**Kick-off: linear motor translation stage for 300 mm wafers**

Builders of wafer inspection, dicing and laser machines want a single precision axis that they can bolt down, load and connect to their own drive. We plan 300 a year.

What it must do:
- Travel 300 mm, the diameter of the wafer.
- Carry 50 kg, centred, always level. Reach 0.8 m/s, accelerate that load at 3 m/s², and give 80 N of thrust continuously.
- Return to a position within 2 µm.
- If the servo fails at full speed with full load, stop without metal striking metal.
- Keep anything dropped from above out of the works.

Limits:
- 620 mm long, 210 mm wide and 100 mm high, cables not counted.
- 18 kg at most, since two people lift it into the machine.
- Clean-room air at 18 to 30 °C.

What it must fit:
- Below: optical tables with M6 threads at 25 mm or 1/4-20 threads at 25.4 mm.
- Above: chucks with M6 screws on a 25 mm grid, which enter up to 10 mm. Rotary tables have their holes at 60 degree steps, M4 on a 92 mm circle and M5 on 137 and 174 mm.
- Two stages must bolt together crosswise as an XY pair.
- The customer's drive has a 48 V bus and three motor phases. Its cables end in D-sub connectors: a 9-way socket for the motor, a 15-way socket for 1 V sine and cosine position signals, and a 9-way plug for an overheating sensor.

We are a small precision milling shop. We won't buy press tools or injection moulds for this volume, and one fitter builds each stage at a bench with hand tools.

The designer's answer:

**What the load asks of the motor**

I expect the moving part to weigh about 5 kg, so the motor pushes 55 kg. At 3 m/s² that is 165 N, plus the drag of the guides. I aim for 210 N peak and 100 N continuous. For the overrun I allow 8 mm beyond each end of the travel before the carriage touches a bumper, so it moves 316 mm in all.

An ironless coil would have no magnetic pull and no cogging. But it needs magnets on both sides, and its heat must leave through a thin blade of resin. I choose an iron core over a single row of magnets. The core's back bolts flat to the carriage and carries the heat away. At 160 x 38 mm, 100 N is a shear of 16 kPa on its face, which is moderate for a motor without forced cooling.

The price is attraction. At a mean 0.76 T, the pull is 0.76²/(2µ0) = 230 kPa on 6,080 mm², or 1,400 N, with or without power.

I could wind the base and let the magnets move. Then 160 + 316 = 476 mm of core needs winding, three times the copper. So the coils ride, and so do the connectors. No wire flexes inside the stage; the customer's cables flex outside, and the end plates have M4 threads for a cable chain.

**Fitting it into 620 by 100 mm**

Crossed rollers run smoothly, but their cage moves half the stroke. A 100 mm cage needs rails of 100 + 158 = 258 mm on the carriage too. With 316 mm of movement, two 12.5 mm bumpers and two 20 mm end plates, that makes 639 mm, which is too long. Recirculating ball blocks stay under the carriage. Its deck is 165 mm long where the bumpers meet it, and the same sum gives 546 mm.

If the motor stood above the guides, the stack would be 12 mm of floor, 48 of motor, 24 of guide and 30 of carriage, or 114 mm. I sink the motor between two size 15 rails, 98 mm apart, and reach 90 mm. Four blocks share the pull, the load and the carriage: (1,400 + 490 + 50)/4 = 485 N each, small beside the 8 kN or so at which this size is rated.

A bellows would take about 50 mm folded at each end, which is more than the 74 mm I have left, and its folds rub. Instead a fixed 3 mm aluminium cover runs from end plate to end plate, and the carriage passes round it: deck below, walls beside, top plate above. The cover sags about 0.4 mm under its own weight (506 mm span, simply supported). It has 2 mm below it and 1.5 mm above and at each side.

**Motor and magnets**

32 magnets of 40 x 12 x 4 mm stand at a 15 mm pitch. The core's teeth stand at 12.5 mm, so 12 slots face 10 poles, and six coils sit on alternate teeth. The slots cog every 150/60 = 2.5 mm. I turn the magnets by 4 degrees, which shifts them 2.7 mm across the core and evens this out. Wider, bevelled end teeth deal with the core's ends. I estimate ±2.5 N left, to be tested.

Each coil has 112 turns of 1 mm wire, about 12.3 m and 0.27 ohm. Six coils at 3 A lose 6 x 9 x 0.27 = 15 W. At 100 N and 1 m/s the motor gives 100 W, so each phase sees 11 V, or 27 V peak between lines, plus 4 V in the copper. At 100 N that fits a 48 V bus; 210 N takes about 40 V, still to be tested.

The air gap is 0.8 mm, less a 0.1 mm stainless shield over the magnets. The 8.5 mm deck bends about 0.05 mm under the pull.

**Holding 2 µm**

The motor drives the carriage directly, and a 20 µm steel scale measures the carriage itself. The tape lies on the front wall of the base, 360 mm long for a head that sweeps 340 mm. The head hangs through a window in the deck, at the middle of the carriage's length. Its bracket slides only 0.3 mm each way, so a slip during setting can't close the 0.8 mm gap.

**Making the pieces**

The base could be milled from a solid block, but that starts at 13.1 kg and ends at 6.5, since a mill can't cut closed chambers. I extrude it in 6063-T6, with two closed chambers under the rails, and mill rail seats, scale wall and track floor in one set-up, so that they are parallel. The front rail lies against a shoulder; the rear one has 0.5 mm to float.

End plates, saddle, top plate and readhead bracket are milled from 6061-T6. The cover is a laser-cut blank, and the connector panel is cut and bent from 1.5 mm sheet. Without press tools, the core's 0.5 mm laminations are laser-cut and bonded. Threads in a bonded stack would be poor, so three steel bars in T-slots take the motor screws. Back irons are milled from flat bar and nickel plated. The wound core is potted in epoxy under vacuum, with a winding board and three 80 °C thermistors inside. The bumpers are cut from polyurethane strip.

I buy guides, magnets, scale, readhead, connectors, clips, keys and screws.

**One fitter against 1,400 N**

Lowering a finished carriage on to the magnets would be dangerous, so the track goes in after it, in two halves. The order is: scale, rails and blocks; the saddle with its potted motor and wiring, squared by two pins against the front blocks; then the readhead. A long M6 screw through the saddle into the base holds the carriage over one end while the fitter lowers a track section into the other on two screw-in handles. He then moves the carriage across, locks it and fits the second. End plates with bumpers, cover, keys and top plate follow.

**Check against the brief**

- Travel: met, 300 mm, with 8 mm more at each end.
- Load: met. At 600 N in the middle, the top plate sees about 4 MPa across a row of holes, and yields at 240.
- Speed: to be tested. I estimate 40 V for 210 N at 1 m/s.
- Acceleration and continuous thrust: designed for 210 N and 100 N, to be tested.
- Return within 2 µm: to be tested at light duty. It is missed away from the carriage's middle while the stage warms up at 80 N. I expect 10 to 13 K, and a hole 75 mm out then moves 75 x 12 x 23e-6 = 0.02 mm. The base grows too, and at the travel's ends its 150 mm add to the hole's 75. Question to the buyer: can the machine warm up until carriage and base stay within (2 - 0.4 - 1.2)/(225 x 0.023) = 0.08 K before taking its reference, which leaves 0.4 µm for pitch and 1.2 µm for yaw? The load face is also 44 mm above the scale, so 10 µrad of pitch shows as 0.4 µm. Its grid reaches 118 mm behind the scale, so 10 µrad of yaw shows as 1.2 µm. How well both repeat must be measured first.
- Emergency stop: to be tested, the bumper as well as the keys under the top plate. 55 kg at 0.8 m/s is 18 J. I estimate that the bumper takes even 33 J in 3 to 4.2 of the 5 mm left before the walls meet the end plates. At 33 J the force is some 23 kN on 66 kg, or 36 g. Nearly all of it passes between top plate and saddle, more than the clamping of the plate's four screws holds by friction. Even 18 J means over 18/4.2 = 4.3 kN on average, about their limit, and more at the peak, and the plate would slip by its 0.3 mm of play, metal on metal. So four steel keys, 6 x 6 x 16 mm, lie half in the saddle and half in the plate. On the flat sides of their slots 23 kN makes 23,000/(4 x 10 x 3) = 190 MPa, under the 240 MPa at which 6061-T6 yields. They are bedded in epoxy, waxed on the plate's side, so that all four bear without play and the plate still comes off. The stage must be checked after such a stop. The base's screws hold by friction too, eight about 9 kN and an inch table's four half that, so at 23 kN the base slips by their play. Stops for it on the table have to be designed; they aren't drawn yet.
- Dropped objects: met from straight above, where the cover is as wide as the well, 136 mm; missed at the sides for larger screws and whatever bounces. Base and cover stand 18.5 mm apart there, and a small screw could roll in. So the base has a raised edge along both sides, between the works and the bolts, 3 mm high to pass 1 mm under the carriage's two pins. Nothing round rolls over an edge higher than its radius, so this one stops heads up to 6 mm across, M3 and smaller. A larger screw that rolls fast, or one that bounces, can still get in through the 15.5 mm above the edge. How often is to be tested, and a guard against it has to be worked out; the model has none, and that holds up its release.
- Size: met, 546 x 185 x 90 mm of 620 x 210 x 100, over the connectors' jack posts.
- Mass: met, 15.5 kg of 18 (base 5.6, end plates and cover 1.9, rails 1.2, track 2.2, carriage 4.6).
- Air at 18 to 30 °C: to be tested. I expect the saddle near 43 °C at 80 N. Cleanness isn't shown: balls and grease shed particles. Which clean-room class does the buyer need? The grease must be chosen and tested for it.
- Tables: met, with holes on 450 x 150 mm for M6 and 381 x 152.4 mm for 1/4-20. The base's bolts stand outside the cover, so it stays on during mounting.
- Chucks and rotary tables: met for the three circles, with six threads each, and for the 25 mm grid over the middle 100 x 100 mm. Outside that the grid has only the threads at x ±75, y ±25 and ±50; do the buyer's chucks need more?
- XY pair: the bolting is met, with four base holes on 100 x 150 mm. The upper stage's 15.5 kg counts as load on the lower one and leaves about 34 kg for the payload, which the upper carriage takes up to 150 mm off the lower one's centre; that is to be tested.
- Drive connectors: met in kind, with a 9-way plug for the motor, a 15-way plug for position and a 9-way socket for the sensor. Which pin order does the buyer's drive use?
- Tooling and labour: met but for the potting; no press tool or injection mould is needed, but an extrusion die, a winding mandrel and a simple open casting mould are, and one fitter can do each other step. Potting needs a vacuum chamber, so a firm that does it has to be found.

Two more trade-offs: nothing holds the carriage without power, and the blocks need grease every few months, through holes in the end plates. A loose carriage can crush fingers while the stage is lifted, so each stage leaves the bench with its carriage locked at a bumper by an M6 x 45 screw, threaded over its full length and left in until the base bolts that the carriage doesn't cover are tight. The model has only the holes for this screw, so it must be added to the parts list.

design.py (build123d, millimetres) builds the pieces and their assembly, and ends with product, the parts list, where each made piece names the folder of its shop programs. Its other words: bodies: what moves as one, the first standing still; joins: how the copies of a body hold; joints: a tree, each at 0 in the pose drawn; after: joints that move first; stops: copies that meet at the end of a range; order: each copy with the way it comes from, and how far; show: about six seconds of the product at work; stands: false if it is held, hung or bolted down; mounted: what a wall, door or bench holds; in_place: wound, tied or threaded where it sits; carries: the load of its use; yearly: how many are made in a year; spec: the ratings, loads, sizes and flows of such a product; harnesses: wires and cables with their ends, holds and runs, cut to length; tolerances: datums, sizes and fits that matter, by piece. Part 1 of 2:

FILE: design.py
"""Linear motor translation stage: iron-core motor, two ball guides and an optical scale under a fixed cover."""
from math import cos, radians, sin, tan

from build123d import *


PITCH = {2: 0.4, 3: 0.5, 4: 0.7, 5: 0.8, 6: 1}
CLEAR = {2: 2.4, 3: 3.4, 4: 4.5, 6: 6.6}
COUNTERBORE = {4: (8, 4.5), 6: (11, 6.5)}
CAP_HEAD = {2: (3.8, 1.5), 3: (5.5, 2.5), 4: (7, 3), 5: (8.5, 4), 6: (10, 5)}  # across, key
RUN_OUT = 2.5  # pitches of drilled hole under a blind thread
CUTTER_R, SMALL_R = 4.2, 2.2  # milled inside corners


def corners(x, y):
    return [(i * x, j * y) for i in (-1, 1) for j in (-1, 1)]


def row(count, pitch):
    return [(i - (count - 1) / 2) * pitch for i in range(count)]


def bolt_arc(d, start):
    return [(d / 2 * cos(radians(start + 60 * i)), d / 2 * sin(radians(start + 60 * i))) for i in range(6)]


# Travel
CARRIAGE_X = -10
TRAVEL, OVERTRAVEL = 300, 8
STROKE = TRAVEL / 2 + OVERTRAVEL

# Base
BASE_L, BASE_W, BASE_H, FOOT_W, KNEE_Z, KNEE_R, LEDGE_EDGE = 506, 174, 52, 163, 32, 80, 1.2
WELL_Y, SHELF_Z = 68, 38.5
KERB_T, KERB_H = 2, 3  # keeps small screws from rolling into the works; the reference pins pass 1 mm above it
SEAT_Z, TROUGH_Y, FLOOR_Z, RELIEF_Y, RELIEF, INSIDE_R = 36, 37, 12, 50, 1, 2
CHAMBER_Y, CHAMBER_Z, CHAMBER_W, CHAMBER_H = 55.5, 17, 21, 16
TABLE_HOLES = corners(225, 75) + corners(190.5, 76.2)  # optical table: M6 at 25 mm, 1/4-20 at 25.4 mm
STACK_HOLES = corners(50, 75)  # on the same grid; crossed, they meet the M6 holes of another stage's top plate for an XY pair
MOUNT_HOLES, TABLE_HOLE_D, TABLE_SEAT_Z = TABLE_HOLES + STACK_HOLES, 7, 22  # for M6 x 30
TRANSPORT_HOLES, TRANSPORT_SINK, TRANSPORT_TAP = corners(246, 79.5), 5, 17.5  # button heads clamp an earth lug or the crate's straps on the ledge, under the carriage

# End plates, cover and bumpers
END_T, END_H, END_CORNER = 20, 70.5, 2
END_LIFT = 0.8  # the plates end above the base's feet
END_HOLES = [(s * y, z) for s in (-1, 1) for y, z in ((63, 31.5), (43, 30), (73, 12))]
END_TAP, CHAIN_TAP, COVER_TAP = 18, 6, 8
CHAIN_HOLES = [(y, z) for y in (-22, 22) for z in (25, 45)]  # for a cable chain's bracket
COVER_W, COVER_T, COVER_HOLE_X, COVER_HOLE_Y, COVER_SINK_D = 136, 3, 265, 22, 6.72
END_COVER_HOLES = [(COVER_HOLE_X - BASE_L / 2, s * COVER_HOLE_Y) for s in (-1, 1)]
# A strip of 90 Shore A across the deck's end stops the rated load from 1 m/s (33 J, 23 kN) in 3.5 of the 5 mm left to the walls
BUMPER_L, BUMPER_W, BUMPER_H, BUMPER_R, BUMPER_Z, BUMPER_SINK = 12.5, 130, 8, 1, 64.2, 2.5
BUMPER_SEAT = (BUMPER_W + 5, BUMPER_H + 0.3, SMALL_R)

# Guides: size 15 profile rail, M4 at 60 mm; blocks with four M4 on 26 x 26
RAIL_L, RAIL_W, RAIL_H, RAIL_Y, RAIL_SINK = 480, 15, 12.5, 49, 5.3
RAIL_HOLES = row(8, 60)
SEAT_HOLES = [(x, s * RAIL_Y) for s in (-1, 1) for x in RAIL_HOLES]
SHOULDER_Y, FLOAT = RAIL_Y + RAIL_W / 2, 0.5  # the front rail lies against its shoulder, the rear one floats
GUIDE_H, BLOCK_L, BLOCK_BODY_L, BLOCK_W, BLOCK_LIFT, BLOCK_X, RACE_Z = 24, 57, 40, 34, 4.5, 48.5, 8.5
BLOCK_HOLES, BLOCK_TAP, NIPPLE_Z = corners(13, 13), 7, 18.5
GREASE_D, GREASE_HOLES = 7, [(s * RAIL_Y, SEAT_Z + NIPPLE_Z) for s in (-1, 1)]  # a grease gun reaches the nipples through the end plates
PIN_D, PIN_L, PIN_PROUD = 3, 12, 4  # two pins in the saddle lie against the front blocks and square it to the travel
PIN_HOLE_D = PIN_D - 0.02  # reamed small, so that the m6 pins are a press fit
PIN_HOLES = [(s * BLOCK_X, -RAIL_Y - (BLOCK_W + PIN_D) / 2) for s in (-1, 1)]

# Carriage
CARRIAGE, HEIGHT, TOP_T, TOP_RIM, TOP_EDGE = 180, 90, 15, 10, 1
DECK_T, WALL_Y = 8.5, 69.5
TONGUE_Y = WALL_Y - 0.05  # the top plate registers between the saddle's walls
DECK_Z, WALL_H = SEAT_Z + GUIDE_H, HEIGHT - TOP_RIM - SEAT_Z - GUIDE_H
TOP_SCREWS, TOP_TAP, M6_THROUGH = corners(75, 75), 14, corners(46, 78)
# Keys bedded in epoxy between saddle and top plate take the push of an emergency stop
KEY_W, KEY_H, KEY_L, KEY_PLAY, KEY_PLACES = 6, 6, 16, 0.1, corners(64, 79)
# For carrying, a fully threaded M6 x 45 through a rear rim hole and the saddle's wall pins the carriage to the base at either bumper
LOCK_HOLES, LOCK_DEPTH = [(x, y) for x, y in M6_THROUGH if y > 0], 10
PARK_HOLES = [(x + s * STROKE, y) for s, (x, y) in zip((-1, 1), LOCK_HOLES)]
M6_HOLES = ([(x, y) for x in row(5, 25) for y in row(5, 25)]  # optical table grid
            + corners(75, 25) + corners(75, 50) + corners(31.5, 31.5) + corners(37.5, 12.5))
M5_HOLES, M4_HOLES = bolt_arc(137, -127) + bolt_arc(174, -135), bolt_arc(92, -126.5)  # for rotation stages
M5_BLIND, M5_THROUGH = [p for p in M5_HOLES if abs(p[1]) < TONGUE_Y], [p for p in M5_HOLES if abs(p[1]) > TONGUE_Y]
LOAD_TAPS = [(6, 10, M6_HOLES), (5, 9, M5_BLIND), (4, 8, M4_HOLES)]
PANEL_T, PANEL_H, PANEL_LIP, PANEL_TAP, PANEL_HOLES = 1.5, WALL_H - 0.6, 20, 7.5, [(x, 8) for x in row(2, 139)]
FRONT_Y, BEND_RELIEF = PANEL_T - CARRIAGE / 2, 1.2
STRIKE_X = BASE_L / 2 - BUMPER_L - STROKE
BAY_X, BAY_FRONT, BAY_Y, BAY_H = 57, -82, -71.5, 17.5  # room behind the connectors
MID_BAY_X, SIDE_BAY_X = 13, 20.5  # earthed walls between the three bays screen the encoder's wires from the motor's
DUCT_X, DUCT_FRONT, DUCT_Y, DUCT_H, MID_DUCT_X, MID_DUCT_Y = (16, 28), -77, -48, 6.5, 10, -62  # let the wires under the deck
EARTH_X, EARTH_Y, EARTH_Z, EARTH_STEP_X, EARTH_TAP = -61, (BAY_FRONT + BAY_Y) / 2, 5, -66, 7
WASHER_T, RING_T = 0.4, 0.8  # under the earth screw
WIRING_POCKETS = {  # left, right, front, back, height
    "motor bay": (-BAY_X, -SIDE_BAY_X, BAY_FRONT, BAY_Y, BAY_H), "motor duct": (-DUCT_X[1], -DUCT_X[0], DUCT_FRONT, DUCT_Y, DUCT_H),
    "encoder bay": (-MID_BAY_X, MID_BAY_X, BAY_FRONT, BAY_Y, BAY_H), "encoder duct": (-MID_DUCT_X, MID_DUCT_X, DUCT_FRONT, MID_DUCT_Y, DUCT_H),
    "sensor bay": (SIDE_BAY_X, BAY_X, BAY_FRONT, BAY_Y, BAY_H), "sensor duct": (*DUCT_X, DUCT_FRONT, DUCT_Y, DUCT_H),
    "earth step": (EARTH_STEP_X, 10 - BAY_X, BAY_FRONT, BAY_Y, EARTH_Z)}
CLIP_X, CLIP_Y, CLIP_REACH, POWER_BORE, SENSOR_BORE = 8, -41, 7, 3.2, 1.6
SADDLE_BLOCK_HOLES = [(x + u, y + v) for x, y in corners(BLOCK_X, RAIL_Y) for u, v in BLOCK_HOLES]

# Connectors: D-sub shells E and A to IEC 60807-2, held in the saddle's wall by 4-40 jack posts with M3 studs
DSUB = {9: (25, 30.8, 17.8), 15: (33.3, 39.1, 26.1)}  # fixing centres, flange, shell
DSUB_X, DSUB_Z, SHELL_H, SHELL_L, SHELL_PLAY, CUP_END, POST_D = 39, 9.2, 9.2, 6, 0.3, 7, 2.85
PORTS = [(-DSUB_X, 9), (0, 15), (DSUB_X, 9)]  # motor, encoder, thermistor
POST_HOLES = [(x + u, DSUB_Z) for x, ways in PORTS for u in row(2, DSUB[ways][0])]
POST_BLIND, POST_THROUGH = POST_HOLES[2:4], POST_HOLES[:2] + POST_HOLES[4:]
FLANGE_T, POST_STUD, PORT_WALL = 1, 8, BAY_FRONT - FRONT_Y
PORT_POCKETS = [(0, 2 * BAY_X, 13.2, FLANGE_T),  # one seat for the flanges, and a window for each body
                *[(x, DSUB[ways][2] + 2, 11.2, PORT_WALL + (0.5 if x else CUTTER_R)) for x, ways in PORTS]]

# Magnet track in two sections, every other magnet turned over
POLE, POLES, MAGNET_L, MAGNET_W, MAGNET_T, SHIELD_W, SHIELD_T = 15, 16, 40, 12, 4, 41, 0.1
SKEW = 4  # degrees; spreads each magnet over one period of the slots' cogging
IRON_L, IRON_W, IRON_T = POLE * POLES - 0.8, 70, 7
POCKET_L, POCKET_W, POCKET_R, POCKET_DEPTH = 45.4, 12.4, 3.2, 0.8
IRON_HOLES = [(x, y) for x in row(4, 60) for y in (-28, 28)]
LIFT_HOLES = [(-60, -28), (60, 28)]  # M5, for the handles that lower a section into the base
TRACK_X, MAGNET_X, MAGNET_Z = row(2, POLE * POLES), row(POLES, POLE), FLOOR_Z + IRON_T - POCKET_DEPTH
TRACK_HOLES = [(x + u, y) for x in TRACK_X for u, y in IRON_HOLES]

# Motor: 12 slots to 10 poles, in star; at 1 m/s 100 N takes 3 A rms and 33 V peak, and 210 N takes 6.7 A and 40 V
AIR_GAP, TOOTH_PITCH, TOOTH_W, YOKE_H, CORE_W = 0.8, POLE * 5 / 6, 5.4, 12, MAGNET_L - 2
END_TOOTH_W, BEVEL_L, BEVEL_H = 7.7, 3, 0.9  # the forces on the two bevelled ends cancel; with the skew, 2.5 N of cogging is left
CORE_L, CORE_H = 12 * TOOTH_PITCH - TOOTH_W + 2 * END_TOOTH_W, DECK_Z - MAGNET_Z - MAGNET_T - AIR_GAP
BAR_X, BAR_L, BAR_W, BAR_T, BAR_HOLE_Y, LIP_T, NECK_W = row(3, 4 * TOOTH_PITCH), CORE_W - 1, 10, 5, 12, 2.5, 5
BAR_PLAY = 0.7  # the core's epoxy coat takes 0.3 of it
MOTOR_HOLES = [(x, s * BAR_HOLE_Y) for x in BAR_X for s in (-1, 1)]
COIL_X = row(6, 2 * TOOTH_PITCH)  # U, -V, W, -U, V, -W
COIL_H, COIL_BUILD, EYE_W, EYE_L, EYE_R, TURNS, WIRE_D, AMPS = 22.5, 6, 6.5, CORE_W + 2.4, 1.5, 112, 1, 3
COIL_END_Y = EYE_L / 2 + COIL_BUILD
POT_L, POT_W, POT_H = CORE_L + 4, 62, CORE_H - 0.5  # the resin stops short of the air gap
BOARD_L, BOARD_H, BOARD_T, BOARD_DROP, BOARD_Y = 146, 32.5, 0.8, 2, COIL_END_Y + 2
TAIL_PITCH, TAIL_HOLE, TAIL_Z, TAIL_END_Y = 4.6, 1.3, -27, BOARD_Y + BOARD_T + 0.8
BEAD_W, BEAD_H, BEAD_L, LEG_PITCH, LEG_D, LEG_HOLE = 4.5, 3, 6, 2.5, 0.4, 0.7
BEADS = [(x, BEAD_H / 2 - YOKE_H) for x in COIL_X[3:]]  # in series, one on the end turns of each phase
LEAD_X, LEAD_Z, PHASE_PITCH = CLIP_X + CLIP_REACH, -5, 3

# Encoder on the front wall of the well; the tape lies on the lower edge of a shallow seat
SCALE_L, SCALE_W, SCALE_T, SCALE_Y, SCALE_Z, SCALE_RUN_OUT_D, READ_GAP = 360, 6, 0.2, -WELL_Y - 0.3, 46, 20, 0.8
HEAD_L, HEAD_T, HEAD_H, HEAD_HOLES = 24, 8.5, 12, [(x, 0) for x in row(2, 18)]
HEAD_Y, HEAD_Z = SCALE_Y + SCALE_T + READ_GAP + HEAD_T / 2, SCALE_Z + HEAD_H / 2 - DECK_Z
# The head hangs through a window in the deck, whose sides guide its bracket; it slides 0.3 each way on to a shim put in from above
BRACKET_L, BRACKET_SEAT_Z, BRACKET_T, BRACKET_END, FOOT_T, RISER_BACK = HEAD_L + 2, 4.5, 2, 16.5, 4, HEAD_T / 2 + 3
BRACKET_HOLE_D, BRACKET_HOLES, NOTCH_W, NOTCH_Y, NOTCH_R = 3.6, [(x, 12.5) for x in row(2, 18)], 13, 3.8, 3.2
BRACKET_SCREWS = [(x, HEAD_Y + y) for x, y in BRACKET_HOLES]
WINDOW_W, WINDOW_FRONT = BRACKET_L + 0.1, 0.5 - WALL_Y
HEAD_POCKETS = {"bracket seat": (HEAD_Y + BRACKET_END + 2.6, BRACKET_SEAT_Z), "readhead window": (HEAD_Y + RISER_BACK + 2, -0.5)}  # back, floor

UP, DOWN = (Align.CENTER, Align.CENTER, Align.MIN), (Align.CENTER, Align.CENTER, Align.MAX)
ABOVE, BELOW = (Align.CENTER, Align.MIN), (Align.CENTER, Align.MAX)


def from_top(points, z):
    return [Pos(x, y, z) for x, y in points]


def from_below(points, z):
    return [Pos(x, y, z) * Rot(X=180) for x, y in points]


def from_right(points, x):
    return [Pos(x, y, z) * Rot(Y=90) for y, z in points]


def from_left(points, x):
    return [Pos(x, y, z) * Rot(Y=-90) for y, z in points]


def from_front(points, y):
    return [Pos(x, y, z) * Rot(X=90) for x, z in points]


def drill(places, d, depth):
    with Locations(*places):
        Cylinder(d / 2, depth, align=DOWN, mode=Mode.SUBTRACT)


def tap_blind(places, size, depth):
    drill(places, size, depth)
    drill(places, size - PITCH[size], depth + RUN_OUT * PITCH[size])


def counterbore(places, size, through):
    drill(places, CLEAR[size], through)
    drill(places, *COUNTERBORE[size])


def flank_outline(height, corner, lift=0):
    """The section that base and end plates share: upright sides that draw in toward the foot."""
    with BuildSketch() as outline:
        half = [((FOOT_W + (BASE_W - FOOT_W) * lift / KNEE_Z) / 2, lift), (BASE_W / 2, KNEE_Z), (BASE_W / 2, height)]
        Polygon(*half, *[(-y, z) for y, z in reversed(half)], align=None)
        fillet(outline.vertices().group_by(Axis.Y)[1], KNEE_R)
        chamfer(outline.vertices().group_by(Axis.Y)[-1], corner)
    return outline.sketch


def base_section(stock=0):
    """The profile; as extruded it has stock on the feet, the floor, the rail seats and the scale's wall."""
    with BuildSketch() as section:
        add(flank_outline(BASE_H, LEDGE_EDGE))
        with Locations((0, -stock)):
            Rectangle(FOOT_W, FLOOR_Z, align=ABOVE)
        with Locations((0, SHELF_Z)):  # the well leaves a kerb of this on each side
            Rectangle(2 * (WELL_Y + KERB_T), BASE_H + KERB_H - SHELF_Z, align=ABOVE)
        with Locations((stock / 2, SHELF_Z + stock)):
            Rectangle(2 * WELL_Y - stock, BASE_H, align=ABOVE, mode=Mode.SUBTRACT)
        with Locations((FLOAT / 2, SEAT_Z + stock)):
            Rectangle(2 * (SHOULDER_Y - stock) + FLOAT, BASE_H, align=ABOVE, mode=Mode.SUBTRACT)
        with Locations((0, FLOOR_Z + stock)):
            Rectangle(2 * TROUGH_Y, BASE_H, align=ABOVE, mode=Mode.SUBTRACT)
        SlotOverall(2 * RELIEF_Y, 2 * RELIEF, mode=Mode.SUBTRACT)
        with Locations((-CHAMBER_Y, CHAMBER_Z), (CHAMBER_Y, CHAMBER_Z)):
            RectangleRounded(CHAMBER_W, CHAMBER_H, INSIDE_R, mode=Mode.SUBTRACT)
    return section.sketch


def make_base():
    with BuildPart() as base:
        with BuildSketch(Plane.YZ):
            add(base_section())
        extrude(amount=BASE_L / 2, both=True)
        with BuildSketch(Plane.XY.offset(SCALE_Z - SCALE_W / 2)):
            with Locations((0, SCALE_Y)):
                SlotOverall(SCALE_L + SCALE_RUN_OUT_D, SCALE_RUN_OUT_D, align=ABOVE)
        extrude(amount=BASE_H, mode=Mode.SUBTRACT)
        drill(from_top(MOUNT_HOLES, BASE_H), TABLE_HOLE_D, BASE_H)
        drill(from_top(MOUNT_HOLES, BASE_H + KERB_H), COUNTERBORE[6][0], BASE_H + KERB_H - TABLE_SEAT_Z)
        drill(from_top(PARK_HOLES, BASE_H), CLEAR[6], LOCK_DEPTH)
        drill(from_top(TRANSPORT_HOLES, BASE_H), COUNTERBORE[6][0], TRANSPORT_SINK)
        tap_blind(from_top(TRANSPORT_HOLES, BASE_H - TRANSPORT_SINK), 5, TRANSPORT_TAP)
        drill(from_top(SEAT_HOLES, SEAT_Z), 4, SEAT_Z - CHAMBER_Z)
        drill(from_top(TRACK_HOLES, FLOOR_Z), 4, FLOOR_Z)
        tap_blind(from_right(END_HOLES, BASE_L / 2) + from_left(END_HOLES, -BASE_L / 2), 6, END_TAP)
    return base.part


def make_end_plate():
    with BuildPart() as plate:
        with BuildSketch(Plane.YZ):
            add(flank_outline(END_H, END_CORNER, END_LIFT))
        extrude(amount=END_T)
        with BuildSketch(Plane.YZ):
            with Locations((0, BUMPER_Z)):
                RectangleRounded(*BUMPER_SEAT)
        extrude(amount=BUMPER_SINK, mode=Mode.SUBTRACT)
        counterbore(from_right(END_HOLES, END_T), 6, END_T)
        drill(from_right(GREASE_HOLES, END_T), GREASE_D, END_T)
        tap_blind(from_right(CHAIN_HOLES, END_T), 4, CHAIN_TAP)
        tap_blind(from_top(END_COVER_HOLES, END_H), 3, COVER_TAP)
    return plate.part


def make_cover():
    with BuildPart() as cover:
        Box(BASE_L + 2 * END_T, COVER_W, COVER_T, align=UP)
        with Locations(*from_top(corners(COVER_HOLE_X, COVER_HOLE_Y), COVER_T)):
            CounterSinkHole(CLEAR[3] / 2, COVER_SINK_D / 2, counter_sink_angle=90)
    return cover.part


def key_seats():
    with BuildSketch() as seats:
        with Locations(*KEY_PLACES):
            SlotOverall(KEY_L + KEY_PLAY, KEY_W + KEY_PLAY, rotation=90)
    return seats.sketch


def make_top_plate():
    with BuildPart() as plate:
        Box(CARRIAGE, CARRIAGE, TOP_RIM, align=DOWN)
        Box(CARRIAGE, 2 * TONGUE_Y, TOP_T, align=DOWN)
        chamfer(plate.edges().group_by(Axis.Z)[-1], TOP_EDGE)
        counterbore(from_top(TOP_SCREWS, 0), 6, TOP_RIM)
        for size, depth, holes in LOAD_TAPS:
            tap_blind(from_top(holes, 0), size, depth)
        drill(from_top(M6_THROUGH, 0), 6, TOP_RIM)
        drill(from_top(M5_THROUGH, 0), 5, TOP_RIM)
        with BuildSketch(Plane.XY.offset(-TOP_RIM)):
            add(key_seats())
        extrude(amount=KEY_H / 2 + KEY_PLAY, mode=Mode.SUBTRACT)
    return plate.part


def saddle_outline():
    """Seen from above; the deck ends short of the walls, where the bumpers meet it."""
    with BuildSketch() as outline:
        with Locations((0, FRONT_Y)):
            Rectangle(CARRIAGE, CARRIAGE - PANEL_T, align=ABOVE)
        with Locations((-STRIKE_X - 15, 0), (STRIKE_X + 15, 0)):
            RectangleRounded(30, 2 * WALL_Y, CUTTER_R, mode=Mode.SUBTRACT)
    return outline.sketch


def make_saddle():
    with BuildPart() as saddle:
        extrude(saddle_outline(), WALL_H)
        chamfer(saddle.edges().group_by(Axis.Z)[0].sort_by(Axis.Y)[0], BEND_RELIEF)
        with Locations((0, 0, DECK_T)):
            Box(CARRIAGE, 2 * WALL_Y, WALL_H, align=UP, mode=Mode.SUBTRACT)
        for left, right, front, back, height in WIRING_POCKETS.values():
            with BuildSketch():
                with Locations(((left + right) / 2, back)):
                    RectangleRounded(right - left, back - front, CUTTER_R, align=BELOW)
            extrude(amount=height, mode=Mode.SUBTRACT)
        for x, width, height, depth in PORT_POCKETS:
            with BuildSketch(Plane.XZ.offset(-FRONT_Y)):
                with Locations((x, DSUB_Z)):
                    RectangleRounded(width, height, SMALL_R)
            extrude(amount=-depth, mode=Mode.SUBTRACT)
        drill(from_front(POST_THROUGH, FRONT_Y), 3, PORT_WALL)
        counterbore(from_top(SADDLE_BLOCK_HOLES + MOTOR_HOLES, DECK_T), 4, DECK_T)
        for back, floor in HEAD_POCKETS.values():
            with BuildSketch(Plane.XY.offset(floor)):
                with Locations((0, back)):
                    RectangleRounded(WINDOW_W, back - WINDOW_FRONT, SMALL_R, align=BELOW)
            extrude(amount=WALL_H, mode=Mode.SUBTRACT)
        drill(from_top(BRACKET_SCREWS, BRACKET_SEAT_Z), 3, BRACKET_SEAT_Z)
        drill(from_top(PIN_HOLES, DECK_T), PIN_HOLE_D, DECK_T)
        drill(from_top(LOCK_HOLES, WALL_H), CLEAR[6], WALL_H)
        tap_blind(from_top(TOP_SCREWS, WALL_H), 6, TOP_TAP)
        with BuildSketch(Plane.XY.offset(WALL_H)):
            add(key_seats())
        extrude(amount=-KEY_H / 2, mode=Mode.SUBTRACT)
        tap_blind(from_front(PANEL_HOLES + POST_BLIND, FRONT_Y), 3, PANEL_TAP)
        tap_blind(from_below([(EARTH_X, EARTH_Y)], EARTH_Z), 3, EARTH_TAP)
        drill(from_below([(-CLIP_X, CLIP_Y), (CLIP_X, CLIP_Y)], 0), 3, DECK_T)
    return saddle.part


def d_shape(ways, grow=0):
    with BuildSketch() as shape:
        Trapezoid(DSUB[ways][2] + 1, SHELL_H, 80, rotation=180)
        fillet(shape.vertices(), 2.6)
        if grow:
            offset(amount=grow)
    return shape.sketch


def panel_openings():
    with BuildSketch() as openings:
        for x, ways in PORTS:
            add(Pos(x, DSUB_Z) * d_shape(ways, SHELL_PLAY))
        with Locations(*POST_HOLES, *PANEL_HOLES):
            Circle(CLEAR[3] / 2)
    return openings.sketch


def make_connector_panel():
    with BuildPart() as panel:
        with BuildSketch(Plane.YZ) as section:  # the lip shuts the wiring bay from below
            t, lip = PANEL_T, PANEL_LIP - PANEL_T
            Polygon((-t, -t), (lip, -t), (lip, 0), (0, 0), (0, PANEL_H), (-t, PANEL_H), align=None)
            fillet(section.vertices().sort_by_distance((0, 0))[0], t)
            fillet(section.vertices().sort_by_distance((-t, -t))[0], 2 * t)
        extrude(amount=CARRIAGE / 2, both=True)
        with BuildSketch(Plane.XZ):
            add(panel_openings())
        extrude(amount=PANEL_T, mode=Mode.SUBTRACT)
    return panel.part


def track_outline(width):
    """A section's ends slant as its magnets do."""
    with BuildSketch() as outline:
        Polygon(*[((i * IRON_L - j * width * tan(radians(SKEW))) / 2, j * width / 2) for i, j in ((-1, -1), (1, -1), (1, 1), (-1, 1))], align=None)
    return outline.sketch


def make_back_iron():
    with BuildPart() as iron:
        extrude(track_outline(IRON_W), IRON_T)
        with BuildSketch(Plane.XY.offset(IRON_T)):
            with GridLocations(POLE, 0, POLES, 1):
                RectangleRounded(POCKET_W, POCKET_L, POCKET_R, rotation=SKEW)
        extrude(amount=-POCKET_DEPTH, mode=Mode.SUBTRACT)
        drill(from_top(IRON_HOLES, IRON_T), CLEAR[4], IRON_T)
        drill(from_top(LIFT_HOLES, IRON_T), 5, IRON_T)
    return iron.part


def make_magnet_shield():
    with BuildPart() as shield:
        extrude(track_outline(SHIELD_W), SHIELD_T)
    return shield.part


def make_motor_core():
    with BuildPart() as core:
        with BuildSketch(Plane.XZ):
            half = [(CORE_L / 2 - BEVEL_L, -CORE_H), (CORE_L / 2, BEVEL_H - CORE_H), (CORE_L / 2, 0)]
            Polygon(*half, *[(-x, z) for x, z in reversed(half)], align=None)
            with Locations(*[(x, -YOKE_H) for x in row(12, TOOTH_PITCH)]):
                Rectangle(TOOTH_PITCH - TOOTH_W, CORE_H, align=BELOW, mode=Mode.SUBTRACT)
            with Locations(*[(x, 0) for x in BAR_X]):  # T-slots, relieved for the screws' tips
                Rectangle(NECK_W, LIP_T + BAR_T + 1.2, align=BELOW, mode=Mode.SUBTRACT)
                with Locations((0, -LIP_T)):
                    Rectangle(BAR_W + BAR_PLAY, BAR_T + BAR_PLAY, align=BELOW, mode=Mode.SUBTRACT)
        extrude(amount=CORE_W / 2, both=True)
    return core.part


def make_nut_bar():
    with BuildPart() as bar:
        Box(BAR_W, BAR_L, BAR_T, align=DOWN)
        drill(from_top([(0, -BAR_HOLE_Y), (0, BAR_HOLE_Y)], 0), 4, BAR_T)
    return bar.part


def make_coil():
    with BuildPart() as coil:
        with BuildSketch():
            RectangleRounded(EYE_W + 2 * COIL_BUILD, 2 * COIL_END_Y, EYE_R + COIL_BUILD)
            RectangleRounded(EYE_W, EYE_L, EYE_R, mode=Mode.SUBTRACT)
        extrude(amount=-COIL_H)
        with Locations(*from_front([(x, TAIL_Z + YOKE_H) for x in row(2, TAIL_PITCH)], -TAIL_END_Y)):
            Cylinder(WIRE_D / 2, TAIL_END_Y - COIL_END_Y + 1, align=DOWN)  # tails, without the start's way out of the eye
    return coil.part


def make_thermistor():
    with BuildPart() as bead:
        with BuildSketch():
            SlotOverall(BEAD_W, BEAD_H)
        extrude(amount=BEAD_L)
        with GridLocations(LEG_PITCH, 0, 2, 1):
            Cylinder(LEG_D / 2, TAIL_END_Y - CORE_W / 2, align=UP)
    return bead.part


def make_potting():
    """Shuts in coils, beads, board and solder joints; only the leads come out."""
    core, coil, bead = make_motor_core(), make_coil(), make_thermistor()
    with BuildPart() as potting:
        with BuildSketch():
            RectangleRounded(POT_L, POT_W, 4)
        extrude(amount=-POT_H)
        add(core, mode=Mode.SUBTRACT)
        Box(CORE_L, CORE_W, YOKE_H + COIL_H, align=DOWN, mode=Mode.SUBTRACT)  # without the films between coils and teeth
        with GridLocations(CORE_L - END_TOOTH_W, 0, 2, 1):  # the bevels stay bare
            Box(END_TOOTH_W, CORE_W, CORE_H, align=DOWN, mode=Mode.SUBTRACT)
        with Locations(*[(x, 0, -YOKE_H) for x in COIL_X]):
            add(coil, mode=Mode.SUBTRACT)
            Box(EYE_W + 2, EYE_L + 2, COIL_H, align=DOWN, mode=Mode.SUBTRACT)
        with Locations(*from_front(BEADS, -CORE_W / 2)):
            add(bead, mode=Mode.SUBTRACT)
        with Locations((0, -BOARD_Y - BOARD_T / 2, -BOARD_DROP)):
            Box(BOARD_L, BOARD_T, BOARD_H, align=DOWN, mode=Mode.SUBTRACT)
        with BuildSketch(Plane.XZ.offset(BOARD_Y)):  # where the mould seals round the leads; silicone fills these wells
            for x, span, width in ((-LEAD_X, 2 * PHASE_PITCH, POWER_BORE), (LEAD_X, LEG_PITCH, SENSOR_BORE)):
                with Locations((x, LEAD_Z)):
                    SlotCenterToCenter(span, width)
        extrude(amount=POT_W, mode=Mode.SUBTRACT)
    return potting.part


def make_winding_board():
    """Joins the two coils of each phase and the star point, and takes the leads."""
    with BuildPart() as board:
        with BuildSketch():
            with Locations((0, -BOARD_DROP)):
                Rectangle(BOARD_L, BOARD_H, align=BELOW)
            with Locations(*[(x + u, TAIL_Z) for x in COIL_X for u in row(2, TAIL_PITCH)]):
                Circle(TAIL_HOLE / 2, mode=Mode.SUBTRACT)
            with Locations(*[(x + u, z) for x, z in BEADS for u in row(2, LEG_PITCH)]):
                Circle(LEG_HOLE / 2, mode=Mode.SUBTRACT)
        extrude(amount=BOARD_T)
    return board.part


def bracket_outline():
    with BuildSketch() as outline:
        with Locations((0, BRACKET_END)):
            RectangleRounded(BRACKET_L, BRACKET_END + HEAD_T / 2, 1, align=BELOW)
        with Locations((0, NOTCH_Y)):  # the readhead's plug stands in the notch
            RectangleRounded(NOTCH_W, 2 * HEAD_T, NOTCH_R, align=BELOW, mode=Mode.SUBTRACT)
    return outline.sketch


def make_readhead_bracket():
    """A Z: the foot carries the head, flush with its front edge, and the flange lies on the seat in the deck."""
    with BuildPart() as bracket:
        with BuildSketch(Plane.XY.offset(HEAD_Z)):
            add(bracket_outline())
        extrude(amount=BRACKET_SEAT_Z + BRACKET_T - HEAD_Z)
        with BuildSketch(Plane.YZ):
            with Locations((HEAD_T / 2, HEAD_Z + FOOT_T)):
                Rectangle(BRACKET_L, BRACKET_L, align=(Align.MAX, Align.MIN))
            with Locations((RISER_BACK, BRACKET_SEAT_Z)):
                Rectangle(BRACKET_L, BRACKET_L, align=(Align.MIN, Align.MAX))
        extrude(amount=BRACKET_L, both=True, mode=Mode.SUBTRACT)
        drill(from_below(HEAD_HOLES, HEAD_Z), CLEAR[2], FOOT_T)
        drill(from_below(BRACKET_HOLES, BRACKET_SEAT_Z), BRACKET_HOLE_D, BRACKET_T)
    return bracket.part


def make_rail():
    with BuildPart() as rail:
        with BuildSketch(Plane.YZ) as section:
            Rectangle(RAIL_W, RAIL_H, align=ABOVE)
            chamfer(section.vertices(), 0.8)
            with Locations((-RAIL_W / 2, RACE_Z), (RAIL_W / 2, RACE_Z)):
                Circle(1.6, mode=Mode.SUBTRACT)
        extrude(amount=RAIL_L / 2, both=True)
        holes = from_top([(x, 0) for x in RAIL_HOLES], RAIL_H)
        drill(holes, CLEAR[4], RAIL_H)
        drill(holes, 7.5, RAIL_SINK)
    return rail.part


def make_ball_block():
    with BuildPart() as block:
        for length, less in ((BLOCK_BODY_L, 0), (BLOCK_L, 1.5)):  # steel body, end caps
            with BuildSketch(Plane.YZ):
                with Locations((0, BLOCK_LIFT)):
                    Rectangle(BLOCK_W - less, GUIDE_H - BLOCK_LIFT - less, align=ABOVE)
                Rectangle(RAIL_W + 1, RAIL_H + 0.5, align=ABOVE, mode=Mode.SUBTRACT)
                with Locations((-RAIL_W / 2, RACE_Z), (RAIL_W / 2, RACE_Z)):
                    Circle(1.57)
            extrude(amount=length / 2, both=True)
        with Locations(*from_right([(0, NIPPLE_Z)], BLOCK_L / 2)):  # grease nipple
            Cylinder(2, 4, align=UP)
        drill(from_top(BLOCK_HOLES, GUIDE_H), 4, BLOCK_TAP)
    return block.part


def make_magnet():
    with BuildPart() as magnet:
        Box(MAGNET_W, MAGNET_L, MAGNET_T)
    return magnet.part


def make_encoder_scale():
    with BuildPart() as tape:
        Box(SCALE_L, SCALE_T, SCALE_W)
    return tape.part


def make_readhead():
    with BuildPart() as head:
        Box(HEAD_L, HEAD_T, HEAD_H, align=DOWN)
        Box(11.2, 3, 2.6, align=DOWN, mode=Mode.SUBTRACT)  # socket, JST SH 10
        drill(from_top(HEAD_HOLES, 0), 2, 6)
        drill(from_front([(0, -HEAD_H / 2)], -HEAD_T / 2), 6, 0.3)  # window
    return head.part


def make_bumper():
    with BuildPart() as bumper:
        with BuildSketch(Plane.XZ):
            RectangleRounded(BUMPER_L + BUMPER_SINK, BUMPER_H, BUMPER_R)
        extrude(amount=BUMPER_W / 2, both=True)
    return bumper.part


def contacts(ways, male=True):
    """Places of a D-sub's contacts from number 1 on, seen from the front."""
    upper = (ways + 1) // 2
    return [(x if male else -x, y) for count, y in ((upper, 1.42), (upper - 1, -1.42)) for x in row(count, 2.77)]


def make_dsub(ways, male):
    centres, flange, _ = DSUB[ways]
    with BuildPart() as dsub:
        with BuildSketch():
            RectangleRounded(flange, 12.5, 1)
            with GridLocations(centres, 0, 2, 1):
                Circle(1.6, mode=Mode.SUBTRACT)
        extrude(amount=-FLANGE_T)
        extrude(d_shape(ways, 0.7), 4.5, dir=(0, 0, -1))
        extrude(d_shape(ways, 0 if male else -0.6), SHELL_L, dir=(0, 0, 1))
        if male:
            extrude(d_shape(ways, -0.45), SHELL_L, dir=(0, 0, 1), mode=Mode.SUBTRACT)
        else:
            drill(from_top(contacts(ways), SHELL_L), 1.1, 5)
        with Locations(*from_top(contacts(ways), -CUP_END)):  # solder cups and pins
            Cylinder(0.5, CUP_END + (5 if male else 0), align=UP)
    return dsub.part


def make_jack_post():
    with BuildPart() as post:
        with BuildSketch():
            RegularPolygon(4.75 / 2, 6, major_radius=False)
        extrude(amount=4.8)
        Cylinder(1.5, POST_STUD, align=DOWN)
        drill([Pos(Z=4.8)], POST_D, 4)
    return post.part


def make_cable_clip(bore):
    with BuildPart() as clip:
        with BuildSketch(Plane.XZ):
            with Locations((-3.5, 0)):
                Rectangle(CLIP_REACH + 3.5, 1.6, align=Align.MIN)
            with Locations((CLIP_REACH, bore / 2 + 0.8)):
                Circle(bore / 2 + 0.8)
                Circle(bore / 2, mode=Mode.SUBTRACT)
        extrude(amount=3, both=True)
        drill([Pos(Z=1.6)], 3.2, 1.6)
    return clip.part


def make_pin():
    with BuildPart() as pin:
        Cylinder(PIN_D / 2, PIN_L, align=UP)
        chamfer(pin.edges().filter_by(GeomType.CIRCLE), 0.3)
    return pin.part


def make_plate_key():
    with BuildPart() as key:
        with BuildSketch():
            SlotOverall(KEY_L, KEY_W, rotation=90)
        extrude(amount=KEY_H)
    return key.part


def make_washer():
    with BuildPart() as washer:
        Cylinder(3, WASHER_T, align=UP)
        Hole(1.6)
    return washer.part


def make_screw(standard, size, length):
    across, key = CAP_HEAD[size]
    with BuildPart() as screw:
        if standard == "ISO4762":
            top = size
            Cylinder(across / 2, top, align=UP)
        elif standard == "ISO7380":
            top, key = 0.55 * size, (size + 1) / 2
            Cylinder(0.95 * size, top, align=UP)
            fillet(screw.edges().sort_by(Axis.Z)[-1], 0.45 * size)
        else:
            top, key = 0, key - 0.5
            Cone(size / 2, 1.12 * size, 0.62 * size, align=DOWN)
        Cylinder(size / 2, length, align=DOWN)
        with BuildSketch(Plane.XY.offset(top)):
            RegularPolygon(key / 2, 6, major_radius=False)
        extrude(amount=-0.4 * size, mode=Mode.SUBTRACT)
    return screw.part

SCREWS = {
    "Rail screw": ("ISO4762", 4, 16), "Block screw": ("ISO4762", 4, 10), "Motor screw": ("ISO4762", 4, 12),
    "Track screw": ("ISO7380", 4, 16), "End screw": ("ISO4762", 6, 30), "Transport screw": ("ISO7380", 5, 16),
    "Top screw": ("ISO4762", 6, 16), "Cover screw": ("ISO10642", 3, 10), "Panel screw": ("ISO7380", 3, 8),
    "Clip screw": ("ISO7380", 3, 8), "Earth screw": ("ISO7380", 3, 6), "Bracket screw": ("ISO7380", 3, 8),
    "Readhead screw": ("ISO4762", 2, 8),
}
DRY_SCREWS = ("Transport screw", "Earth screw", "Cover screw")  # all other screws are set with thread lock

if __name__ == "__main__":
    screw = {name: make_screw(*sizes) for name, sizes in SCREWS.items()}
    end_plate, rail, block, iron, magnet = make_end_plate(), make_rail(), make_ball_block(), make_back_iron(), make_magnet()
    shield, bumper, coil, bar, post = make_magnet_shield(), make_bumper(), make_coil(), make_nut_bar(), make_jack_post()
    ends = [Rot(Z=angle) * Pos(X=BASE_L / 2) for angle in (180, 0)]
    deck, top = Pos(CARRIAGE_X, 0, DECK_Z), Pos(CARRIAGE_X, 0, HEIGHT)
    ports = [deck * p for p in from_front([(x, DSUB_Z) for x, _ in PORTS], FRONT_Y)]
    earth = deck * Pos(EARTH_X, EARTH_Y, EARTH_Z) * Rot(X=180)
    clips = [deck * Pos(-CLIP_X, CLIP_Y) * Rot(Y=180), deck * Pos(CLIP_X, CLIP_Y) * Rot(X=180)]
    assembly = Compound(children=[
        Location() * make_base(),  # Base-1
        *[end * end_plate for end in ends],  # End plate
        *[end * p * screw["End screw"] for end in ends for p in from_right(END_HOLES, END_T - COUNTERBORE[6][1])],  # End screw
        *[end * Pos((BUMPER_SINK - BUMPER_L) / 2, 0, BUMPER_Z) * bumper for end in ends],  # Bumper
        *[p * screw["Transport screw"] for p in from_top(TRANSPORT_HOLES, BASE_H - TRANSPORT_SINK)],  # Transport screw
        Pos(Z=END_H) * make_cover(),  # Cover-1
        *[p * screw["Cover screw"] for p in from_top(corners(COVER_HOLE_X, COVER_HOLE_Y), END_H + COVER_T)],  # Cover screw
        *[Pos(0, s * RAIL_Y, SEAT_Z) * rail for s in (-1, 1)],  # Rail
        *[p * screw["Rail screw"] for p in from_top(SEAT_HOLES, SEAT_Z + RAIL_H - RAIL_SINK)],  # Rail screw
        *[Pos(x, 0, FLOOR_Z) * iron for x in TRACK_X],  # Back iron
        *[p * screw["Track screw"] for p in from_top(TRACK_HOLES, FLOOR_Z + IRON_T)],  # Track screw
        *[Pos(x, 0, MAGNET_Z + MAGNET_T / 2) * Rot(Z=SKEW) * Rot(X=180 * (i % 2)) * magnet for i, x in enumerate(row(2 * POLES, POLE))],  # Magnet
        *[Pos(x, 0, MAGNET_Z + MAGNET_T) * shield for x in TRACK_X],  # Magnet shield
        Pos(0, SCALE_Y + SCALE_T / 2, SCALE_Z) * make_encoder_scale(),  # Encoder scale-1
        *[Pos(CARRIAGE_X + x, y, SEAT_Z) * Rot(Z=180 * (x < 0)) * block for x, y in corners(BLOCK_X, RAIL_Y)],  # Ball block
        deck * make_saddle(),  # Saddle-1
        *[deck * p * make_pin() for p in from_top(PIN_HOLES, -PIN_PROUD)],  # Reference pin
        *[deck * p * screw["Block screw"] for p in from_top(SADDLE_BLOCK_HOLES, DECK_T - COUNTERBORE[4][1])],  # Block screw
        deck * make_motor_core(),  # Motor core-1
        *[deck * Pos(x, 0, -LIP_T) * bar for x in BAR_X],  # Nut bar
        *[deck * Pos(x, 0, -YOKE_H) * coil for x in COIL_X],  # Coil
        *[deck * p * make_thermistor() for p in from_front(BEADS, -CORE_W / 2)],  # Thermistor
        deck * make_potting(),  # Potting-1
        deck * Pos(Y=-BOARD_Y) * Rot(X=90) * make_winding_board(),  # Winding board-1
        *[deck * p * screw["Motor screw"] for p in from_top(MOTOR_HOLES, DECK_T - COUNTERBORE[4][1])],  # Motor screw
        deck * Pos(Y=HEAD_Y) * make_readhead_bracket(),  # Readhead bracket-1
        deck * Pos(0, HEAD_Y, HEAD_Z) * make_readhead(),  # Readhead-1
        *[deck * Pos(Y=HEAD_Y) * p * screw["Readhead screw"] for p in from_top(HEAD_HOLES, HEAD_Z + FOOT_T)],  # Readhead screw
        *[deck * p * screw["Bracket screw"] for p in from_top(BRACKET_SCREWS, BRACKET_SEAT_Z + BRACKET_T)],  # Bracket screw
        deck * Pos(Y=FRONT_Y) * make_connector_panel(),  # Connector panel-1
        ports[0] * make_dsub(9, True),  # Motor connector-1
        ports[1] * make_dsub(15, True),  # Encoder connector-1
        ports[2] * make_dsub(9, False),  # Sensor connector-1
        *[deck * p * post for p in from_front(POST_HOLES, -CARRIAGE / 2)],  # Jack post
        *[deck * p * screw["Panel screw"] for p in from_front(PANEL_HOLES, -CARRIAGE / 2)],  # Panel screw
        earth * make_washer(),  # Earth washer-1
        earth * Pos(Z=WASHER_T + RING_T) * screw["Earth screw"],  # Earth screw-1
        clips[0] * make_cable_clip(POWER_BORE),  # Motor cable clip-1
        clips[1] * make_cable_clip(SENSOR_BORE),  # Sensor cable clip-1
        *[p * Pos(Z=1.6) * screw["Clip screw"] for p in clips],  # Clip screw
        *[deck * p * make_plate_key() for p in from_top(KEY_PLACES, WALL_H - KEY_H / 2)],  # Plate key
        top * make_top_plate(),  # Top plate-1
        *[top * p * screw["Top screw"] for p in from_top(TOP_SCREWS, -COUNTERBORE[6][1])],  # Top screw
    ])


def copies(name, last, first=1):
    return [f"{name}-{i}" for i in range(first, last + 1)]


def put(names, way, travel, **more):
    return {"put": names, "from": way, "travel": travel, **more}


def made(folder, material, finish):
    return {"folder": folder, "material": material, "finish": finish}


def threads(male, d, pitch, points, top, depth):
    return [{"male": male, "d": d, "pitch": pitch, "from": [x, y, top], "to": [x, y, top - depth]} for x, y in points]


def connector(ways, kind, grams):
    return {"bought": f"D-sub {ways} {kind}, machined contacts 7.5 A, solder cups", "finish": "nickel", "material": "steel", "grams": grams}


def on_deck(x, y, z):
    return [CARRIAGE_X + x, y, DECK_Z + z]


def cups(copy, port, numbers, male=True):
    x, ways = PORTS[port]
    pins = {str(n): on_deck(x + u, FRONT_Y + CUP_END, DSUB_Z + v) for n, (u, v) in enumerate(contacts(ways, male), 1) if n in numbers}
    return {"on": copy, "by": "solder", "at": [sum(c) / len(pins) for c in zip(*pins.values())], "out": BACK, "pins": pins}


def lead_holds(clip, side, bore):
    """A P-clip under the deck, and a bead of glue that keeps the service loop inside the bay."""
    return {"clip": {"by": clip, "after": "Clip screw-1", "at": on_deck(side * LEAD_X, CLIP_Y, -bore / 2 - 0.8), "along": FRONT},
            "bay": {"by": "glue", "on": "Saddle-1", "after": "Clip screw-1",
                    "at": on_deck(side * (DUCT_X[1] + 3), BAY_Y - bore / 2 - 0.4, 5), "along": [side, 0, 0]}}


def track_steps(n, park):
    """A section goes in while a pin through its lock hole keeps the carriage over the other half of the base."""
    aside = {copy: [park - CARRIAGE_X, 0, 0] for copy in LOWER_CARRIAGE}
    return [{"group": f"track {n}", "steps": [{"put": [f"Back iron-{n}"]}, put(copies("Magnet", n * POLES, (n - 1) * POLES + 1), TOP, 20),
                                              put([f"Magnet shield-{n}"], TOP, 20)]},
            put([f"@track {n}"], TOP, 90, aside=aside), put(copies("Track screw", 8 * n, 8 * n - 7), TOP, 90, aside=aside)]


TOP, UNDER, LEFT, RIGHT, FRONT, BACK = [0, 0, 1], [0, 0, -1], [-1, 0, 0], [1, 0, 0], [0, -1, 0], [0, 1, 0]
LOWER_CARRIAGE = [
    *copies("Ball block", 4), "Saddle-1", *copies("Reference pin", 2), *copies("Block screw", 16), "Motor core-1", *copies("Nut bar", 3),
    *copies("Coil", 6), *copies("Thermistor", 3), "Potting-1", "Winding board-1", *copies("Motor screw", 6), "Readhead bracket-1", "Readhead-1",
    *copies("Readhead screw", 2), *copies("Bracket screw", 2), "Connector panel-1", "Motor connector-1", "Encoder connector-1",
    "Sensor connector-1", *copies("Jack post", 6), *copies("Panel screw", 2), "Earth washer-1", "Earth screw-1",
    "Motor cable clip-1", "Sensor cable clip-1", *copies("Clip screw", 2)]
GUIDE = f"linear guide size 15, caged balls, preloaded, rail {RAIL_L} with two blocks"
ENCODER_WIRES = [("+5V", 4, "brown", 0.15), ("0V", 12, "white", 0.15), ("SIN+", 3, "red", 0.01), ("SIN-", 11, "blue", 0.01),
                 ("COS+", 2, "yellow", 0.01), ("COS-", 10, "green", 0.01), ("INDEX+", 5, "violet", 0.01), ("INDEX-", 13, "grey", 0.01),
                 ("LIMIT+", 6, "pink", 0.01), ("LIMIT-", 14, "black", 0.01)]
RANGE = [-STROKE - CARRIAGE_X, STROKE - CARRIAGE_X]

product = {
    "name": "Linear motor translation stage",
    "yearly": 300,
    "pieces": {
        "Base": made("base", "aluminium 6063-T6", "black anodised aluminium"),
        "End plate": made("end_plate", "aluminium 6061-T6", "anodised aluminium"),
        "Cover": made("cover", "aluminium 5052-H32", "black anodised aluminium"),
        "Top plate": made("top_plate", "aluminium 6061-T6", "anodised aluminium"),
        "Saddle": made("saddle", "aluminium 6061-T6", "anodised aluminium"),
        "Connector panel": made("connector_panel", "aluminium 5052-H32", "anodised aluminium"),
        "Readhead bracket": made("readhead_bracket", "aluminium 6061-T6", "black anodised aluminium"),
        "Back iron": made("back_iron", "mild steel S235", "nickel"),
        "Magnet shield": made("magnet_shield", "stainless steel 316", "stainless steel"),
        "Motor core": made("motor_core", "electrical steel M400-50A", "steel"),  # only back and tooth faces are bare, the rest has epoxy on it
        "Nut bar": made("nut_bar", "mild steel S235", "zinc steel"),
        "Coil": made("coil", "copper winding", "copper"),
        "Potting": made("potting", "cast epoxy", "black plastic"),
        "Winding board": made("winding_board", "FR4", "green plastic"),
        "Bumper": made("bumper", "rubber PU", "dark grey rubber"),
        "Rail": {"bought": GUIDE, "finish": "steel", "material": "hardened steel", "grams": 580},
        "Ball block": {"bought": GUIDE, "finish": "steel", "material": "hardened steel", "grams": 150,
                       "threads": threads(False, 4, PITCH[4], BLOCK_HOLES, GUIDE_H, BLOCK_TAP)},
        "Magnet": {"bought": "NdFeB block magnet N42H 40 x 12 x 4, nickel plated, magnetised through its thickness",
                   "finish": "nickel", "material": "magnet NdFeB", "grams": 14},
        "Encoder scale": {"bought": f"self-adhesive steel tape scale {SCALE_L} x 6, 20 um period, with index and limit marks",
                          "finish": "gold", "material": "stainless steel", "grams": 3},
        "Readhead": {"bought": "optical encoder readhead 5 V 0.75 W, 1 Vpp, index and limits, JST SH 10 socket", "finish": "dark grey paint",
                     "material": "aluminium", "grams": 6, "threads": threads(False, 2, PITCH[2], HEAD_HOLES, 0, 6)},
        # The beads trip the drive before the saddle passes the 70 C that the readhead bears
        "Thermistor": {"bought": "PTC thermistor 80 C, insulated bead", "finish": "blue plastic", "material": "ceramic", "grams": 0.3},
        "Motor connector": connector(9, "plug", 7),  # steel is the shell; the insert is plastic and the contacts brass
        "Encoder connector": connector(15, "plug", 10),
        "Sensor connector": connector(9, "socket", 7),
        "Jack post": {"bought": "D-sub jack post 4-40, stud M3 x 8, thread lock", "finish": "nickel", "material": "steel", "grams": 0.8,
                      "threads": threads(True, 3, PITCH[3], [(0, 0)], 0, POST_STUD)},
        "Motor cable clip": {"bought": f"nylon P-clip {POWER_BORE}", "finish": "white plastic", "material": "PA6", "grams": 0.2},
        "Sensor cable clip": {"bought": f"nylon P-clip {SENSOR_BORE}", "finish": "white plastic", "material": "PA6", "grams": 0.2},
        "Reference pin": {"bought": f"ISO2338 {PIN_D}x{PIN_L}", "finish": "stainless steel"},
        "Earth washer": {"bought": "toothed lock washer DIN 6797 A3.2", "finish": "steel", "material": "stainless steel", "grams": 0.06},
        "Plate key": {"bought": f"parallel key DIN 6885 A {KEY_W}x{KEY_H}x{KEY_L}", "finish": "steel", "material": "steel", "grams": 4},
        **{name: {"bought": "{} M{}x{}".format(*sizes) + ("" if name in DRY_SCREWS else ", thread lock"), "finish": "stainless steel"}
           for name, sizes in SCREWS.items() if name != "End screw"},
        "End screw": {"bought": "{} M{}x{}, class 12.9, thread lock".format(*SCREWS["End screw"]), "finish": "zinc flake steel"},
    },
    "bodies": {"frame": ["Base-1"], "carriage": [*LOWER_CARRIAGE, *copies("Plate key", 4), "Top plate-1", *copies("Top screw", 4)]},
    "joins": [
        *[[f"Magnet-{i + 1}", f"{piece}-{i // POLES + 1}", "glue"] for i in range(2 * POLES) for piece in ("Back iron", "Magnet shield")],
        *[[other, part, how] for part in [*copies("Coil", 6), *copies("Thermistor", 3)]
          for other, how in (("Potting-1", "overmould"), ("Winding board-1", "solder"))],
        ["Potting-1", "Motor core-1", "overmould"], ["Potting-1", "Winding board-1", "overmould"], ["Encoder scale-1", "Base-1", "glue"],
        *[[key, "Saddle-1", "glue"] for key in copies("Plate key", 4)],
        *[[f"Bumper-{n}", f"End plate-{n}", "glue"] for n in (1, 2)], *[[pin, "Saddle-1", "press"] for pin in copies("Reference pin", 2)],
    ],
    "joints": [{"name": "travel", "type": "slide", "on": "frame", "moves": "carriage", "at": [CARRIAGE_X, -RAIL_Y, SEAT_Z + RACE_Z],
                "axis": RIGHT, "range": RANGE}],  # bumper to bumper; no piece holds a position, the servo's current does
    "stops": [{"joint": "travel", "at": at, "between": ["Saddle-1", f"Bumper-{n}"]} for n, at in enumerate(RANGE, 1)],
    "harnesses": [  # the P-clips go round their wires before they are screwed down
        {"name": "Motor", "after": "Winding board-1",
         "ends": {"board": {"board": "Winding board-1", "ref": "J1"}, "port": cups("Motor connector-1", 0, (1, 2, 3))},
         "holds": lead_holds("Motor cable clip-1", -1, POWER_BORE),
         "runs": [["board", 12, "clip"], {"via": ["clip", 41, on_deck(-20, -58, 3), "bay"], "cover": "twisted"},
                  ["bay", 42, on_deck(-41, -75, 14), on_deck(-52, -75, 13), "port"]],
         "wires": [[net, f"board.{pad}", f"port.{pin}", f"AWG20 PTFE {colour}", AMPS]
                   for net, pad, pin, colour in (("U", 1, 1, "red"), ("V", 3, 2, "white"), ("W", 2, 3, "black"))]},
        {"name": "Earth", "after": "Clip screw-1",
         "ends": {"stud": {"on": "Earth screw-1", "by": "ring M3", "at": on_deck(EARTH_X, EARTH_Y, EARTH_Z - WASHER_T), "out": RIGHT, "row": UNDER},
                  "port": cups("Motor connector-1", 0, (7,))},
         "runs": [["stud", 36, on_deck(-34, -79, 2), "port"]],
         "wires": [["PE", "stud.1", "port.7", "AWG20 PTFE green-yellow"]]},
        {"name": "Thermistor", "after": "Winding board-1",
         "ends": {"board": {"board": "Winding board-1", "ref": "J2"}, "port": cups("Sensor connector-1", 2, (1, 2), male=False)},
         "holds": lead_holds("Sensor cable clip-1", 1, SENSOR_BORE),
         "runs": [["board", 13, "clip", 41, on_deck(20, -58, 3), "bay", 46, on_deck(42, -75, 4), on_deck(52, -75, 7), "port"]],
         "wires": [[f"PTC{n}", f"board.{n}", f"port.{n}", "AWG26 PTFE blue", 0.01] for n in (1, 2)]},
        {"name": "Encoder", "after": "Encoder connector-1",  # five twisted pairs, soldered on the bench
         "ends": {"head": {"on": "Readhead-1", "by": "JST SH 10", "at": on_deck(0, HEAD_Y, HEAD_Z), "out": TOP, "row": RIGHT, "after": "Bracket screw-1"},
                  "port": cups("Encoder connector-1", 1, [wire[1] for wire in ENCODER_WIRES])},
         "runs": [{"via": ["head", 32, on_deck(2, -68, 3), on_deck(5, -74, 5), "port"], "cover": "twisted"}],
         "wires": [[net, f"head.{n}", f"port.{pin}", f"AWG28 PTFE {colour}", amps] for n, (net, pin, colour, amps) in enumerate(ENCODER_WIRES, 1)]},
    ],
